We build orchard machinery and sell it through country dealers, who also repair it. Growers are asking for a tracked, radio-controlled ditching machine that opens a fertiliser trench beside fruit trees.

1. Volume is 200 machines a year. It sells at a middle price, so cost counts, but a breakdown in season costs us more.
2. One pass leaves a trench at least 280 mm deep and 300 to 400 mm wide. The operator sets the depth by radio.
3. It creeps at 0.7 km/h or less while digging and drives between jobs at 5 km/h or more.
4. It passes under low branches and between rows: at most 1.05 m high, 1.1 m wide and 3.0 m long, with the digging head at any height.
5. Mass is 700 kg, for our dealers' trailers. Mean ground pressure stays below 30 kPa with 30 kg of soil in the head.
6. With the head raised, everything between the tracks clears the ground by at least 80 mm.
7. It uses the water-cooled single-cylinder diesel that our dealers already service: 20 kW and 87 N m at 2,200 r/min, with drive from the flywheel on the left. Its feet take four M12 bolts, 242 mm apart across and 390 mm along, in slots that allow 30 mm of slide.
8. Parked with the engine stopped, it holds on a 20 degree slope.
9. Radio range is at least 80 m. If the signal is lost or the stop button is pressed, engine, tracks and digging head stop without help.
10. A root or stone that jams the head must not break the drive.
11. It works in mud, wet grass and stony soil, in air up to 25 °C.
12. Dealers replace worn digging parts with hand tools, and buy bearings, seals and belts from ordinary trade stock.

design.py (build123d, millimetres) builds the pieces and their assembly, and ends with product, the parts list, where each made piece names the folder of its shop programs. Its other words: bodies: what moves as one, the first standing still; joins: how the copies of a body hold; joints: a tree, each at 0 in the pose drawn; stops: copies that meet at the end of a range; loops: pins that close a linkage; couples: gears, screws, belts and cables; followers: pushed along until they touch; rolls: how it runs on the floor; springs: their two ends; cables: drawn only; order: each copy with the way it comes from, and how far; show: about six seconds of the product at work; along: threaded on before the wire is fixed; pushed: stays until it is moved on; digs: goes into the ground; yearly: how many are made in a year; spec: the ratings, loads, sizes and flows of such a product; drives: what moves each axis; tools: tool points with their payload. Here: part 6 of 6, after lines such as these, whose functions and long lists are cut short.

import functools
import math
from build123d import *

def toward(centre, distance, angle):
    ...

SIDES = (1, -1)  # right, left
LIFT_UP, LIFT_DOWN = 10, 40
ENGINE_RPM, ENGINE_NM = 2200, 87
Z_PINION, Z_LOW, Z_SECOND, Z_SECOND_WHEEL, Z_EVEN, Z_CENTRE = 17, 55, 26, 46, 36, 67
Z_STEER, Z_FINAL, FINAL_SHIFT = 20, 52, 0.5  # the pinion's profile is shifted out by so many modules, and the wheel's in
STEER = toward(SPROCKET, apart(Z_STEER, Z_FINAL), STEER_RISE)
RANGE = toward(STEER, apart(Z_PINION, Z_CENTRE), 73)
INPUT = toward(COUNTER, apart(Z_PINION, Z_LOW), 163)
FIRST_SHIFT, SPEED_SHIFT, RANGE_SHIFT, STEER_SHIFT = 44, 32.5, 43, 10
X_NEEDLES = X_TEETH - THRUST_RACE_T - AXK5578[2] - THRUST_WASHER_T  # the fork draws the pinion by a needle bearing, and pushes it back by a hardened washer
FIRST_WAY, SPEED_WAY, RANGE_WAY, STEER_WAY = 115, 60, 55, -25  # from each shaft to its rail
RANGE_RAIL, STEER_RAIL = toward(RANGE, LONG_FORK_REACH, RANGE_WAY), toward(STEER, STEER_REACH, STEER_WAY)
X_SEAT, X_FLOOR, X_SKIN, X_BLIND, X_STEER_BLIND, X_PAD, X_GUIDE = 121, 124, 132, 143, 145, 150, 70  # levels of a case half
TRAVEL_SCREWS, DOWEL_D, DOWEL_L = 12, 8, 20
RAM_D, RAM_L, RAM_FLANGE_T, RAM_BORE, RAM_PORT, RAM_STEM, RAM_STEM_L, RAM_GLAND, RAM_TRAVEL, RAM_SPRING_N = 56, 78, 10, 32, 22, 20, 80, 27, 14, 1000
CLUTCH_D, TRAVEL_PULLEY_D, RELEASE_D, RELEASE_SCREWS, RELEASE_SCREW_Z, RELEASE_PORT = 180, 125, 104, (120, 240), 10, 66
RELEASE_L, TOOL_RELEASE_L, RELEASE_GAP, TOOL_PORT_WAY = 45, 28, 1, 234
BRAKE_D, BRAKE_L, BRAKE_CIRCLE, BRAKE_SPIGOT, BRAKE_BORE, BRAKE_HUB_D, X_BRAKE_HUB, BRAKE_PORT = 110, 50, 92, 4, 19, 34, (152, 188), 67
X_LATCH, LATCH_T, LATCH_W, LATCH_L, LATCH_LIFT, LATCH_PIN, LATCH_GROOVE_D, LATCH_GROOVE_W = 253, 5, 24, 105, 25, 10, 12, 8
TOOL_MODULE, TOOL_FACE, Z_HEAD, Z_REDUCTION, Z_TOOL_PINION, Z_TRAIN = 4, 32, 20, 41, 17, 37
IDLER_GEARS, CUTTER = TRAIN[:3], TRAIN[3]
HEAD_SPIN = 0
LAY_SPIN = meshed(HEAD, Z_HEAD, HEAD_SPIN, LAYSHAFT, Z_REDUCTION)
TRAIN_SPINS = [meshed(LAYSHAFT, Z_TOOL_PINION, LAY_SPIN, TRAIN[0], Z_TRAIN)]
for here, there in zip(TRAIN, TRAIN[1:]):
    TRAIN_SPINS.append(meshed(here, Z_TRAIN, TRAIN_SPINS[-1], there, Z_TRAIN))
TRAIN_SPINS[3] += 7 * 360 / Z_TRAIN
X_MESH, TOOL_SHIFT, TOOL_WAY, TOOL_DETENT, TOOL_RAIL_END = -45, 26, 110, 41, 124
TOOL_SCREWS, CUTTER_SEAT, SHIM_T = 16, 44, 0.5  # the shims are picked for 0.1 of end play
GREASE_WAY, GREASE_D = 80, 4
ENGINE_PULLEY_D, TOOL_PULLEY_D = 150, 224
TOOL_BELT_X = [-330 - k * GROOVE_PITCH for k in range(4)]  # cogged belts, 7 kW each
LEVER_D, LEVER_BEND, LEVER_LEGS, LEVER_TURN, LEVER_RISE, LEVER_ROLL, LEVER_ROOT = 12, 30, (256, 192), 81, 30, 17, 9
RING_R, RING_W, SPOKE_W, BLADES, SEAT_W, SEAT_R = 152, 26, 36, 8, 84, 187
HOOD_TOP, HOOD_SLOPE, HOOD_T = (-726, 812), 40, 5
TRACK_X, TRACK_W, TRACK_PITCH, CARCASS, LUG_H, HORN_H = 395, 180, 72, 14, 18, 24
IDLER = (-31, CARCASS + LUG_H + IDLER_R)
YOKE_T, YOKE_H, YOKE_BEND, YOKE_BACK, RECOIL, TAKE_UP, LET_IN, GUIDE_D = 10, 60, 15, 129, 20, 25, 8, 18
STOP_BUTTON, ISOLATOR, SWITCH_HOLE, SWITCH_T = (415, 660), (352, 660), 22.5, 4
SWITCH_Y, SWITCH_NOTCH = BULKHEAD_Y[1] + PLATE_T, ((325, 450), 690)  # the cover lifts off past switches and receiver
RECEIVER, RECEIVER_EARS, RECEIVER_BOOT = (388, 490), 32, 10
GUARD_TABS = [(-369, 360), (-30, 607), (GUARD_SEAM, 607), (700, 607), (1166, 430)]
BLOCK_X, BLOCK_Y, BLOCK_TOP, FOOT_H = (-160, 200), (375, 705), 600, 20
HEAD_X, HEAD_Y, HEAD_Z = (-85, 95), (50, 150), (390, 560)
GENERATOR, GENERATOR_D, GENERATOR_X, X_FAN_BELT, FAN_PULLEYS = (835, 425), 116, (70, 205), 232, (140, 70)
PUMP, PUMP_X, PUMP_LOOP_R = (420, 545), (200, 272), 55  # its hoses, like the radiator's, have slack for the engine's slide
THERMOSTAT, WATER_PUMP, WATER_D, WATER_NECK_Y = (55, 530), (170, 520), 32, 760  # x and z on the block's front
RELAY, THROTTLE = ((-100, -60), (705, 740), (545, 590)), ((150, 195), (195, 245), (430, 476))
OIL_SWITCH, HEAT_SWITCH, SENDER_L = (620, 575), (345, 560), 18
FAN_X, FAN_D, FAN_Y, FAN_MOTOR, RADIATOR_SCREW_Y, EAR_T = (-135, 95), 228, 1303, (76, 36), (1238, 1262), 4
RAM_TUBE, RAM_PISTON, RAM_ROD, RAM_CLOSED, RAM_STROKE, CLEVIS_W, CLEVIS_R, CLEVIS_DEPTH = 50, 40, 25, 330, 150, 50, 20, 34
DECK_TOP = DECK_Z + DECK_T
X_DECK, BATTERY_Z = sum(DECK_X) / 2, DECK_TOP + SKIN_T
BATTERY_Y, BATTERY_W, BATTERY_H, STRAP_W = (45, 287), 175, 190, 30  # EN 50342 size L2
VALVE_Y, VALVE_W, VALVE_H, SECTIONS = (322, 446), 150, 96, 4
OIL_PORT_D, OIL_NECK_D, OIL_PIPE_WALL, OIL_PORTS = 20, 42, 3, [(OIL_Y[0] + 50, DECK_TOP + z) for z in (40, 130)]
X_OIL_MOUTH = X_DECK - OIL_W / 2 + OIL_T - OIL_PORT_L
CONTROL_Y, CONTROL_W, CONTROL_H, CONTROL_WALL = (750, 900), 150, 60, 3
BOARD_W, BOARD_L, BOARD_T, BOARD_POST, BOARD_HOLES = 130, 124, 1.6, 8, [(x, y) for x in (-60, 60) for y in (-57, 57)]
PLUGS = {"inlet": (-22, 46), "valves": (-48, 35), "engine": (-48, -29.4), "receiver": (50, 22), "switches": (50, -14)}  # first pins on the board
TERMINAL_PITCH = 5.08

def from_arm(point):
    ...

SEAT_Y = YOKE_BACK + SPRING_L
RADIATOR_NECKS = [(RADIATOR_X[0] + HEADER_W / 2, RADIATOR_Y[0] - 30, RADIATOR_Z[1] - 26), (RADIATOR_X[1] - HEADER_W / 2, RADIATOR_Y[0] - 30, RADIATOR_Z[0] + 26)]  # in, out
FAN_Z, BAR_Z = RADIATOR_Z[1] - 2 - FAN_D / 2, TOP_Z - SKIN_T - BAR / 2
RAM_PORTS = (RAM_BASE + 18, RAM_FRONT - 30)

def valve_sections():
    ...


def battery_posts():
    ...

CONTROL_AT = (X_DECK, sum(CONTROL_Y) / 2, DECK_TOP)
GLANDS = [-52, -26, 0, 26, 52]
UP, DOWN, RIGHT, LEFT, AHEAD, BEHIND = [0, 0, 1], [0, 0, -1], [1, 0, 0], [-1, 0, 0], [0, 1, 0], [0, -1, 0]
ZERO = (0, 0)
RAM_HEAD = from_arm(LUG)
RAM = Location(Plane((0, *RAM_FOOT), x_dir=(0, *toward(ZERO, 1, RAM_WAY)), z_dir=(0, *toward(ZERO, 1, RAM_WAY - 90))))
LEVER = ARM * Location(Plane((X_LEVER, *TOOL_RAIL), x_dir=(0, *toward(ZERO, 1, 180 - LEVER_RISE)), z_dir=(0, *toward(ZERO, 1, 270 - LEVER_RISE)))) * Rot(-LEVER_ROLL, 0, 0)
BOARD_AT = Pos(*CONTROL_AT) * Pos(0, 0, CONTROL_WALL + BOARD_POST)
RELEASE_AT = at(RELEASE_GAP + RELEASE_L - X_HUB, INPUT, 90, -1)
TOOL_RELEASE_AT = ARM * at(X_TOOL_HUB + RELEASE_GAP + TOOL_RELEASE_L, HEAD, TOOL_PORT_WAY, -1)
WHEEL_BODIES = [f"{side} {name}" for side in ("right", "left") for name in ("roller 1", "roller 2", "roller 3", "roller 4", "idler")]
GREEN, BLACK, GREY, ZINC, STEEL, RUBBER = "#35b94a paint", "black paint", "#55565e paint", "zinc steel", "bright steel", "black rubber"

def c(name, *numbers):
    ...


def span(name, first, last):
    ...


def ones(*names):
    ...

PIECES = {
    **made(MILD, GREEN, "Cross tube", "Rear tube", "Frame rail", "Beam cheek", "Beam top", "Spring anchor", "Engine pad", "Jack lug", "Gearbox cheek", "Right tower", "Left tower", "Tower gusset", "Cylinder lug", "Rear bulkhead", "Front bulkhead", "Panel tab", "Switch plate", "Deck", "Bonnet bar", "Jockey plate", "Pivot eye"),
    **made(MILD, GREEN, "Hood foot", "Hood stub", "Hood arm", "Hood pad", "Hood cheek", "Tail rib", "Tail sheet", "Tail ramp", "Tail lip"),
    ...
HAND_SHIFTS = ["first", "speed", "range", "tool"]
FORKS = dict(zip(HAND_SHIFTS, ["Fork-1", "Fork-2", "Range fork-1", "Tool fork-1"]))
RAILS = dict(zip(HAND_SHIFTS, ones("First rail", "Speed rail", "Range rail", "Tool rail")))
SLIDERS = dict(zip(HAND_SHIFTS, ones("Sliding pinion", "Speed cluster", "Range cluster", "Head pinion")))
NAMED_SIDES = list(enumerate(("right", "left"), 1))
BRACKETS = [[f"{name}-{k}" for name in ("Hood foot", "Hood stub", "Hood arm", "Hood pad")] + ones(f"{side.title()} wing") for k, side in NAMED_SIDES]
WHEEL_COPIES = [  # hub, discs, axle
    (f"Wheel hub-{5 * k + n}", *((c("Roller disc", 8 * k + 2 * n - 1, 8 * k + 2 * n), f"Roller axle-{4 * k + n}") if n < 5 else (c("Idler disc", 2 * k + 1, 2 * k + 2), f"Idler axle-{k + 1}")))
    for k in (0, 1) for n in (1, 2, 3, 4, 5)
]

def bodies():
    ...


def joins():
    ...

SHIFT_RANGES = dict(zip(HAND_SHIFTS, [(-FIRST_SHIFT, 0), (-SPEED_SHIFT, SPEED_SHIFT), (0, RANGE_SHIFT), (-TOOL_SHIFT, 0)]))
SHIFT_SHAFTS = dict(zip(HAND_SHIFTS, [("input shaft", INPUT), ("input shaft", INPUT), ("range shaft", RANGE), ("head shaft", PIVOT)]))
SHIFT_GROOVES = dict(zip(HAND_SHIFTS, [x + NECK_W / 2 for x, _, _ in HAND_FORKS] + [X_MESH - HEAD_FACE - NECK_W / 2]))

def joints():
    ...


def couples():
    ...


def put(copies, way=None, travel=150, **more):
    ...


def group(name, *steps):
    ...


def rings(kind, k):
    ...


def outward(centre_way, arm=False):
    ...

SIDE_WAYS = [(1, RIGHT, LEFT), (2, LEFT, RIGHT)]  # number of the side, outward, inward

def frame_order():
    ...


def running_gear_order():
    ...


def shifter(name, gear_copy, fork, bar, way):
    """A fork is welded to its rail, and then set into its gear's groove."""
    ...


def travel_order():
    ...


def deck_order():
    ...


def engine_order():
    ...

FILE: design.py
def tool_order():
    key = lambda spin: outward(spin, True)
    steps = [group(f"idler {k}", put(f"Idler gear-{k}"), put(f"Idler shaft-{k}", RIGHT, 90), put(c("Roller bearing inner", 2 * k - 1), RIGHT, 30), put(rings("Roller", 2 * k), LEFT, 30)) for k in (1, 2, 3)]
    steps += shifter("tool", SLIDERS["tool"], FORKS["tool"], RAILS["tool"], key(TOOL_WAY))
    steps.append(group("layshaft", put("Layshaft-1"), put("Short key-1", key(LAY_SPIN), 20), put("Reduction gear-1", LEFT, 220), put(rings("Small", 6), LEFT, 30), put("Roller bearing inner-7", RIGHT, 30)))
    steps.append(group("cutter shaft", put("Cutter shaft-1"), *[put(f"Gear key-{k + 1}", key(TRAIN_SPINS[3] + 180 * k), 20) for k in (0, 1)],
                       put("Cutter gear-1", RIGHT, 160), put("Bearing cone-1", RIGHT, 110), put(c("Bearing cone", 2) + c("Bearing cup", 2), LEFT, 110)))
    # NJ206 and 30208 come apart: their outer rings are seated in the right half on the bench, and their inner rings on the shafts
    steps.append(group("right trenching half", put("Right trenching case-1"), put(c("Roller bearing outer", 1, 3, 5, 7), LEFT, 50), put(rings("Head", 1), LEFT, 50), put("Bearing shim-1", LEFT, 50), put("Bearing cup-1", LEFT, 50)))
    steps.append(group("head", put("Trunnion-2"), put(rings("Sealed", 2), LEFT, 40), put("Head circlip-1", LEFT, 20), put("Head shaft-1", RIGHT, 200), put("Seal sleeve-2", LEFT, 90), put("Shaft seal-2", LEFT, 90), put("Head key-1", key(HEAD_SPIN), 20), put("Hub key-2", key(HEAD_SPIN), 20)))
    steps += [group(f"eye {k}", put(f"Pivot eye-{k}"), put(f"Pivot bush-{k}", back, 30), put(f"Grease nipple-{k}", outward(GREASE_WAY), 10)) for k, _, back in SIDE_WAYS]
    steps.append(group(
        "arm", put("Left trenching case-1"), put("Rail wiper-8", LEFT, 10), put(["@head"], LEFT, 300), put(span("Trunnion screw", 7, 12), LEFT, 60), put(["@tool shifter"], RIGHT, 360), put(["@layshaft"], RIGHT, 300), put("Layshaft circlip-1", LEFT, 20), put("Bore cap-1", LEFT, 20),
        *[put([f"@idler {k}"], RIGHT, 100) for k in (1, 2, 3)], put("Bearing shim-2", RIGHT, 60), put(["@cutter shaft"], RIGHT, 170),
        put(c("Case dowel", 3, 4), RIGHT, 20), put(["@right trenching half"], RIGHT),
        put(span("Case screw", TRAVEL_SCREWS + 1, TRAVEL_SCREWS + TOOL_SCREWS), RIGHT, 60), put(c("Oil plug", 3, 4) + c("Breather plug", 2) + c("Rail wiper", 7), RIGHT, 80), put("Trunnion-1", RIGHT, 80), put(span("Trunnion screw", 1, 6), RIGHT, 60),
        put(c("Detent body", 4) + c("Detent ball", 4), key(TOOL_WAY), 40), *[put(f"{name}-{k}", out, 90) for k, out, _ in SIDE_WAYS for name in ("Cutter sleeve", "Cutter seal", "Wrap guard")],
        *[put(c("Cutter key", 2 * k + 1, 2 * k + 2), key(TRAIN_SPINS[3] + 180 * k), 20) for k in (0, 1)], *[put([f"@eye {k}"], out) for k, out, _ in SIDE_WAYS],
        put("Tool clutch collar-1", LEFT), *[put(f"Collar screw-{k}", key(TOOL_PORT_WAY - way), 20) for k, way in enumerate(RELEASE_SCREWS, 3)]))
    steps += [put(["@arm"], UP, 450)] + [put(span("Eye bolt", 4 * k - 3, 4 * k), out, 45) for k, out, _ in SIDE_WAYS]
    steps += [put("Cylinder pin-2", LEFT, 58), put("End washer-4", RIGHT, 10), put("End bolt-4", RIGHT, 26), put("Tool pulley-1", LEFT), put("End washer-2", LEFT, 70), put("End bolt-2", LEFT, 90)]
    steps += [put(span("Tool belt", 1, len(TOOL_BELT_X)), in_place="wound"), put(c("Travel belt", 1, 2), in_place="wound")]
    steps += [group("share", put("Share-1"), put("Share shank-1", key(90), 60)), put(["@share"], key(-90), 60), put(c("Share bolt", 1, 2), RIGHT, 60), put(c("Share nut", 1, 2), LEFT, 30)]
    for k, out, _ in SIDE_WAYS:
        blades = [n for n in range(2 * BLADES) if n % BLADES // 4 == k - 1]
        fitted = []
        for chosen, hand, face, back in ((blades[:4], "Right blade", RIGHT, LEFT), (blades[4:], "Left blade", LEFT, RIGHT)):
            bolts = [2 * n + i for n in chosen for i in (1, 2)]
            fitted += [put(c(hand, *(n % BLADES + 1 for n in chosen)), face, 30), put(c("Blade bolt", *bolts), face, 50), put(c("Blade nut", *bolts), back, 30)]
        steps += [group(f"cutter {k}", put(f"Cutter hub-{k}"), put(f"Cutter ring-{k}", out, 40), *fitted), put([f"@cutter {k}"], out), put(f"Cutter washer-{k}", out, 20), put(f"End bolt-{k + 8}", out, 40)]
    normal = (0, *toward(ZERO, 1, HOOD_SLOPE + 90))
    for (k, out, _), (foot, stub, arm, pad, wing) in zip(SIDE_WAYS, BRACKETS):
        steps += [group(f"bracket {k}", put(foot), put(stub, out, 20), put(arm, BEHIND, 60), put(pad, normal, 20), put(wing, AHEAD, 60)), put([f"@bracket {k}"], out, 300), put(span("Foot bolt", 4 * k - 3, 4 * k), out, 30)]
    under = [-v for v in normal]
    steps.append(group("hood", put("Tail sheet-1"), put(c("Tail rib", 1, 2), normal, 60), put("Tail lip-1", DOWN, 20), put("Tail ramp-1", normal, 60), put("Hood plate-1", normal, 20), put(c("Hood cheek", 1, 2) + c("Hood stay", 1, 2), under, 60)))
    lever_way = key(180 - LEVER_RISE)
    steps += [group("lever", put("Lever hub-1"), put("Tool lever-1", lever_way, 20), put("Lever knob-1", tuple((LEVER * Rot(0, 0, LEVER_TURN)).x_axis.direction), 30))]
    steps += [put(["@lever"], RIGHT, 40), put("Lever pin-1", key(90 - LEVER_RISE), 30)]
    steps += [put(["@hood"], path=[[0, *toward(ZERO, -70, HOOD_SLOPE)], [300 * v for v in normal]]), put(span("Hood bolt", 1, 4), normal, 30)]
    return steps + [put(c(name, 2 * k - 1, 2 * k), way, 40) for k, out, back in SIDE_WAYS for name, way in (("Stay bolt", out), ("Stay nut", back))]


def cover_order():
    right = group("right cover", put("Right cover-1"), put("Right side-1", RIGHT, 20))
    latch = group("latch", put("Latch screw-1"), put("Range latch-1", LEFT, 30))
    bonnet = group("bonnet", put("Bonnet-1"), put("Left wall-1", LEFT, 20), put("Nose wall-1", RIGHT, 20), put(ones("Guard band", "Rear guard band"), LEFT, 20), put(ones("Guard wall", "Bay rim"), DOWN, 250),
                   put(span("Guard tab", 1, len(GUARD_TABS)), LEFT, 20), put(c("Guard plug", 1, 2, 3), UP, 10),
                   put(["@latch"], RIGHT, 30), put("Latch screw-2", RIGHT, 30), put(c("Latch nut", 1, 2), LEFT, 20))
    door = group("door", put("Guard door-1"), put("Guard floor-1", RIGHT, 20))
    return [right, put(["@right cover"], UP, 420), put(c("Front screw", 1, 2), AHEAD, 20), put("Cross panel-1", UP, 190),
            latch, bonnet, put(["@bonnet"], UP, 480), *[put(f"Rear screw-{k}", BEHIND, 16) for k in range(1, 7)], put(c("Rear screw", 7, 8) + c("Nose screw", 1, 2), UP, 20), door, put(["@door"], LEFT, 190), put(span("Door screw", 1, len(GUARD_TABS)), LEFT, 20), put(c("Ball knob", 1, 2, 3), RIGHT, 30)]


def lead(d, finish, *points):
    """A hose or wire through points on the frame, or (body, point); it runs straight on through each."""
    spots = [p if isinstance(p[0], str) else ("frame", p) for p in points]
    ways = [Vector(spots[min(k + 1, len(spots) - 1)][1]) - Vector(spots[max(k - 1, 0)][1]) for k in range(len(spots))]
    return {"d": d, "finish": finish, "through": [[body, list(p), [round(v, 3) for v in way.normalized()]] for (body, p), way in zip(spots, ways)]}


def cables():
    bank, gland, oil = X_DECK - 45, X_DECK - CONTROL_W / 2, X_OIL_MOUTH
    y1, y2, y3, y4 = valve_sections()
    g1, g2, g3, g4, g5 = (CONTROL_AT[1] + y for y in GLANDS)
    gz, post_z, (minus, plus) = DECK_TOP + 42, BATTERY_Z + BATTERY_H + 18, battery_posts()
    base_port, rod_port = (tuple((RAM * Pos(x, RAM_TUBE / 2 + 14, 0)).position) for x in RAM_PORTS)
    steer = [(side * (X_PAD + RAM_PORT), *toward(STEER_RAIL, RAM_D / 2 + 12, STEER_WAY + 180)) for side in SIDES]
    release, tool_release = (tuple((place * Pos(RELEASE_PORT, 0, RELEASE_SCREW_Z)).position) for place in (RELEASE_AT, TOOL_RELEASE_AT))
    (hot, cool), (inlet, outlet) = ((x, WATER_NECK_Y, z) for x, z in (THERMOSTAT, WATER_PUMP)), RADIATOR_NECKS
    stud, solenoid, oil_switch, fans = (-40, 790, 578), (HEAD_X[1] + 70, 260, 500), (BLOCK_X[1] + SENDER_L, *OIL_SWITCH), [(x, FAN_Y - FAN_MOTOR[1], FAN_Z) for x in FAN_X]

    def board(name, y, along=0, across=0):
        """From a plug of the board, so far along or across its row of pins, out through the gland at y."""
        end = (BOARD_AT * Pos(PLUGS[name][0] + across, PLUGS[name][1] - along, BOARD_T + 7)).position
        over = [(end.X - 10, end.Y + 2 * across, gz - 2)] * (end.X > gland + 40)
        return [tuple(end), *over, (gland + 8, y, gz), (gland - 14, y, gz)]

    return [
        lead(WATER_D + 8, RUBBER, hot, (hot[0], 810, hot[2] + 6), (30, 925, 618), (-60, 1030, 666), (-195, 1140, inlet[2]), (inlet[0] + 4, 1260, inlet[2]), inlet),
        lead(WATER_D + 8, RUBBER, outlet, (outlet[0] - 1, 1235, 410), (220, 1100, 410), (210, 1005, 470), (198, 926, 530), (cool[0] + 6, 810, 525), cool),
        lead(16, RUBBER, (oil, *OIL_PORTS[0]), (259, 505, 442), (258, 460, 440), (257, 426, 468), (256, PUMP[0], PUMP[1] - 36)),
        lead(12, RUBBER, (PUMP_X[1], *PUMP), *[(276 + 7 * k, *toward((PUMP[0] - PUMP_LOOP_R, PUMP[1]), PUMP_LOOP_R, 45 * k)) for k in range(1, 7)], (bank, y4 + 6, 488)),
        lead(12, RUBBER, (bank, y4 + 6, 462), (300, 448, 474), (270, 468, 500), (261, 500, 525), (oil, *OIL_PORTS[1])),
        lead(10, RUBBER, (bank, y1, 470), (250, 320, 440), (190, 220, 370), (125, 115, 314), (72, 88, 301), ("lift barrel", base_port)),
        lead(10, RUBBER, (bank, y1, 440), (260, 310, 420), (200, 200, 345), (115, 70, 318), (92, 6, 320), (90, -50, 324), (72, -92, 322), ("lift barrel", rod_port)),
        lead(10, RUBBER, (bank, y2, 440), (275, 380, 425), (240, 450, 345), (215, 700, 325), (205, 925, 325), (205, 1100, 320), (182, 1175, 268), steer[0]),
        lead(10, RUBBER, (bank, y2, 470), (270, 376, 450), (222, 450, 375), (215, 680, 345), (170, 800, 345), (80, 870, 348), (-120, 875, 348), (-175, 885, 345), (-200, 930, 325), (-205, 1100, 320), (-182, 1175, 268), steer[1]),
        lead(8, RUBBER, (bank, y3, 470), (285, 415, 445), (276, 480, 420), (270, 700, 425), (262, 862, 460), (200, 905, 478), (0, 905, 500), (-130, 895, 580), (-195, 930, 610), (-255, 1015, 590), (-289, INPUT[0], 580), (-314, INPUT[0], 580), release),
        lead(8, RUBBER, release, (-314, INPUT[0] + 12, 578), (-285, INPUT[0] + 24, 574), (-220, 1120, 540), (-180, RANGE[0] - 8, 490), (-X_PAD - BRAKE_L / 2, RANGE[0], RANGE[1] + BRAKE_PORT)),
        lead(8, RUBBER, (bank, y4, 430), (290, 424, 418), (268, 400, 392), (240, 330, 385), (200, 230, 400), (0, 110, 362), (-180, 70, 330), (-262, 0, 315), (-285, -190, 335), (-298, -255, 385), ("arm", tool_release)),
        lead(12, "red plastic", (*plus, post_z), (310, 280, 640), (282, 380, 625), (282, 640, 590), (255, 755, 553), (190, 770, 552), (100, 778, 564), stud),
        lead(12, "black plastic", (*minus, post_z), (290, 90, 628), (274, 130, 570), (240, 300, 560), (180, BLOCK_Y[0], 570)),
        lead(4, "red plastic", (*plus, post_z), (335, 330, 680), (330, 560, 705), (340, 800, 680), (ISOLATOR[0], SWITCH_Y - 42, ISOLATOR[1])),
        lead(4, "red plastic", (ISOLATOR[0] + 6, SWITCH_Y - 42, ISOLATOR[1]), (384, 865, 660), (STOP_BUTTON[0] - 6, SWITCH_Y - 42, STOP_BUTTON[1])),
        lead(4, "red plastic", (STOP_BUTTON[0], SWITCH_Y - 42, STOP_BUTTON[1] - 6), (370, 860, 600), (290, g4, 520), (278, g4, 465), *board("inlet", g4)[::-1]),
        lead(4, "black plastic", (*minus, post_z), (305, 120, 650), (305, 420, 690), (305, 740, 680), (290, 850, 590), (278, g5, 520), (276, g5, 465), *board("inlet", g5, across=TERMINAL_PITCH)[::-1]),
        lead(10, "grey plastic", *board("valves", g2, 9 * TERMINAL_PITCH), (276, g2 - 2, 462), (272, g2 - 10, 505), (282, 750, 620), (283, 600, 650), (300, 465, 640), (X_DECK - 22, y4, DECK_TOP + VALVE_H + 62)),
        lead(9, "grey plastic", *board("engine", g1, 3 * TERMINAL_PITCH), (268, g1 - 10, 480), (244, 700, 545), (244, 640, 570), oil_switch),
        lead(7, "grey plastic", oil_switch, (236, 606, 579), (232, 550, 586), (222, 420, 590), (220, 365, 580), (215, 330, 540), solenoid),
        lead(4, "grey plastic", solenoid, (200, 250, 496), (210, 230, 474), (THROTTLE[0][1], 220, 455)),
        lead(4, "grey plastic", solenoid, (178, 266, 508), (172, 300, 540), (140, 335, 558), (HEAD_X[1] - 10 + SENDER_L, *HEAT_SWITCH)),
        lead(4, "grey plastic", oil_switch, (227, 626, 564), (222, 680, 548), (205, 715, 550), (170, 718, 565), (100, 718, 580), (0, 720, 578), (RELAY[0][1], 722, 570)),
        lead(6, "red plastic", (-90, RELAY[1][1], 570), (-90, 754, 574), (-90, 768, 578)),
        lead(3, "grey plastic", *board("switches", g1, 2.5)[:2], tuple((BOARD_AT * Pos(-25, -40, 26)).position), board("engine", g1, 5 * TERMINAL_PITCH)[0]),
        lead(4, "black plastic", *board("receiver", g3, 2.5), (282, g3, 470), (300, g3 + 15, 495), (RECEIVER[0] - 15, SWITCH_Y - 45, RECEIVER[1]), (RECEIVER[0], SWITCH_Y - 8, RECEIVER[1])),
        lead(6, "red plastic", (GENERATOR_X[0], GENERATOR[0], GENERATOR[1] + 20), (30, 850, 458), (0, 860, 510), (-8, 840, 568), (-20, 805, 582), stud),
        lead(9, "black plastic", stud, (-26, 810, 598), (-50, 880, 612), (-85, 960, 615), (-130, 1100, 620), (FAN_X[0], 1200, 595), fans[0]),
        lead(7, "black plastic", fans[0], (-100, 1240, 590), (-20, 1235, 605), (60, 1240, 590), fans[1]),
    ]


TOOL_RATIO = TOOL_PULLEY_D / ENGINE_PULLEY_D * Z_REDUCTION / Z_HEAD * Z_TRAIN / Z_TOOL_PINION  # 6.7: the cutter runs at 330 r/min
LOW_RATIO = CLUTCH_D / TRAVEL_PULLEY_D * (Z_LOW / Z_PINION) ** 2 * Z_CENTRE / Z_PINION * Z_FINAL / Z_STEER  # 154: 0.55 km/h; third gear, high range gives 5.8
SLIP_NM = 600  # at a sprocket: the track slips on the soil long before the engine gives its torque in the low gears
OIL_BAR = 120
LIFT_NM = round(OIL_BAR / 10 * math.pi * RAM_PISTON**2 / 4 * 0.138, -2)  # on its shortest lever, 138 mm at full depth
STEER_N = round(OIL_BAR / 10 * math.pi * (RAM_BORE**2 - RAM_STEM**2) / 4 - RAM_SPRING_N, -2)

product = {
    "name": "Tracked orchard ditching machine",
    "yearly": 200,
    "pieces": PIECES,
    "bodies": bodies(),
    "joins": joins(),
    "joints": joints(),
    # The couples are those of first gear, low range, with both clutches closed and the cutter in gear; a slider that leaves its mesh frees what follows
    "couples": couples(),
    "loops": [{"between": ["lift rod", "arm"], "at": [0, *RAM_HEAD], "axis": RIGHT}]
    + [{"between": [f"{name} fork", f"{name} slider"], "at": [SHIFT_GROOVES[name], *SHIFT_SHAFTS[name][1]], "axis": RIGHT} for name in HAND_SHIFTS]
    + [{"between": [f"{side} fork", f"{side} pinion"], "at": [way * X_NEEDLES, *STEER], "axis": RIGHT} for (_, side), way in zip(NAMED_SIDES, SIDES)],
    "followers": [{"joint": f"{name} detent", "between": [f"Detent ball-{k}", RAILS[name]], "toward": -1} for k, name in enumerate(HAND_SHIFTS, 1)]
    + [{"joint": "interlock", "between": ["Interlock pin-1", RAILS["speed"]], "pushed": True}],
    "stops": [{"joint": f"{name} fork", "at": end, "between": [RAILS[name], f"{side} {'trenching' if name == 'tool' else 'travel'} case-1"]} for name in HAND_SHIFTS for end, side in zip(SHIFT_RANGES[name], ("Left", "Right"))]
    + [{"joint": "range latch", "at": end, "between": ["Range latch-1", other]} for end, other in ((0, "Range rail-1"), (LATCH_LIFT, "Latch screw-2"))]
    + [{"joint": f"{side} yoke", "at": end, "between": [f"Yoke-{k}", other]} for k, side in NAMED_SIDES for end, other in ((0, f"Tension nut-{4 * k - 3}"), (RECOIL, f"Stop tube-{k}"))],
    "springs": [{"copy": f"Recoil spring-{k}", "from": ["frame", [way * TRACK_X, SEAT_Y, IDLER[1]]], "to": [f"{side} yoke", [way * TRACK_X, YOKE_BACK, IDLER[1]]]} for (k, side), way in zip(NAMED_SIDES, SIDES)],
    # Oil: the pump's 3 litres a minute charge the accumulator, and then run back to the tank unloaded (some 20 W). The lift's "brake" is its pilot check valve
    # Valve sections: 1 lift up or down, 2 steer right or left, 3 travel clutch and parking brake, 4 cutter clutch.
    # A steering cylinder draws its pinion's dogs out after 7 mm, and at 10 mm presses its cone into the cup, which brakes that track; 4 mm of its stroke are spare for wear.
    # Without oil pressure or current both clutches are open, the parking brake holds the tracks and the cutter is braked.
    # The gears, and the cutter's lever, are set by hand at a standstill, with their clutch open.
    "drives": [
        {"joint": "crank", "by": ones("Engine block", "Crankshaft"), "rated": ENGINE_NM, "peak": 98, "speed": ENGINE_RPM * 6},
        {"joint": "lift", "by": ones("Lift barrel", "Lift rod"), "rated": LIFT_NM, "peak": LIFT_NM, "speed": 14, "brake": True},
        *[{"joint": f"{side} steering", "by": c("Steering cylinder", k) + c("Steering piston", k), "rated": STEER_N, "peak": STEER_N, "speed": 70} for k, side in NAMED_SIDES],
    ],
    "tools": [{"on": "Cutter shaft-1", "at": [0, *from_arm(CUTTER)], "payload_kg": 30}],  # soil in the cutter and under the hood
    "rolls": {"along": AHEAD, "wheels": [[body, discs[0]] for body, (_, discs, _) in zip(WHEEL_BODIES, WHEEL_COPIES) if body.endswith("4")], "driven_by": "right roller 4"},
    "digs": span("Right blade", 1, BLADES) + span("Left blade", 1, BLADES) + ones("Share", "Tail sheet", "Tail lip", "Left trenching case", "Right trenching case"),
    # One 12 V rail: battery 60 Ah and generator 35 A. The starter (200 A) hangs on the battery by the two 25 mm2 leads.
    # The radiator's two fans (20 A) hang on the starter's stud and the block by a 9 mm lead of 2 x 4 mm2, through their own fuse, relay and thermal switch.
    # Battery fuse 20 A, isolator, stop button, then the board's J1 (2.5 mm2 leads, 10 A at most). The board's 5 V feeds the receiver by its 4 mm lead.
    # The 10 mm valve cable takes the board's outputs for lift up, lift down, left, right, travel clutch and cutter clutch (1.5 A each).
    # The 9 mm engine cable and its branches take those for the fuel solenoid (1.5 A), starter relay and throttle actuator (1 A, pulsed, against its spring),
    # and bring back the oil and coolant switches. The board works the starter only with both clutches open, and opens both when the radio is lost.
    # The stop button cuts all of them: the engine stops, cutter and tracks are braked, and the lift stays on its check valve.
    # Hoses end in crimped fittings or clips, and hoses and wires are tied to deck and frame every 300 mm; neither is drawn
    "cables": cables(),
    # Case joints, flanges and screws that reach the oil take anaerobic sealant, and all other screws in tapped holes threadlocker; neither is drawn
    "order": frame_order() + running_gear_order() + deck_order() + travel_order() + [put(c("Track", 1, 2), in_place="wound")]
    + [put(ones("Lift barrel", "Lift rod"), UP, 100), put("Cylinder pin-1", LEFT, 58), put("End washer-3", RIGHT, 10), put("End bolt-3", RIGHT, 26)] + engine_order() + tool_order() + cover_order(),
    "show": [
        {"move": {"lift": LIFT_UP, "crank": -3600}, "seconds": 1, "steady": True},
        {"move": {"lift": -LIFT_DOWN, "crank": -10800}, "seconds": 1.5, "steady": True},
        {"move": {"crank": -36000}, "seconds": 2.5, "steady": True},
        {"move": {"lift": 0, "crank": -43200}, "seconds": 1.2, "steady": True},
        *[{"move": {f"{side} steering": stroke}, "seconds": 0.2} for _, side in NAMED_SIDES for stroke in (STEER_SHIFT, 0)],
    ],
    "spec": {
        "grams": 700000,
        "size": [2605, 987, 843],
        "volts": 12,
        "hot": {"Engine block-1": 95, "Fuel tank-1": 50, "Silencer-1": 300},  # the block is water-cooled
        "flows": [{"of": "oil", "bar": 0.1, "in": [X_OIL_MOUTH + 3, *OIL_PORTS[1]], "out": [X_OIL_MOUTH + 3, *OIL_PORTS[0]], "bore": 12}],  # through the tank; the rest runs in hoses and bought units
        "loads": [{"joint": f"{side} sprocket", "newton_metres": SLIP_NM} for _, side in NAMED_SIDES] + [{"joint": "cutter", "newton_metres": round(ENGINE_NM * TOOL_RATIO, -1)}],
    },
}
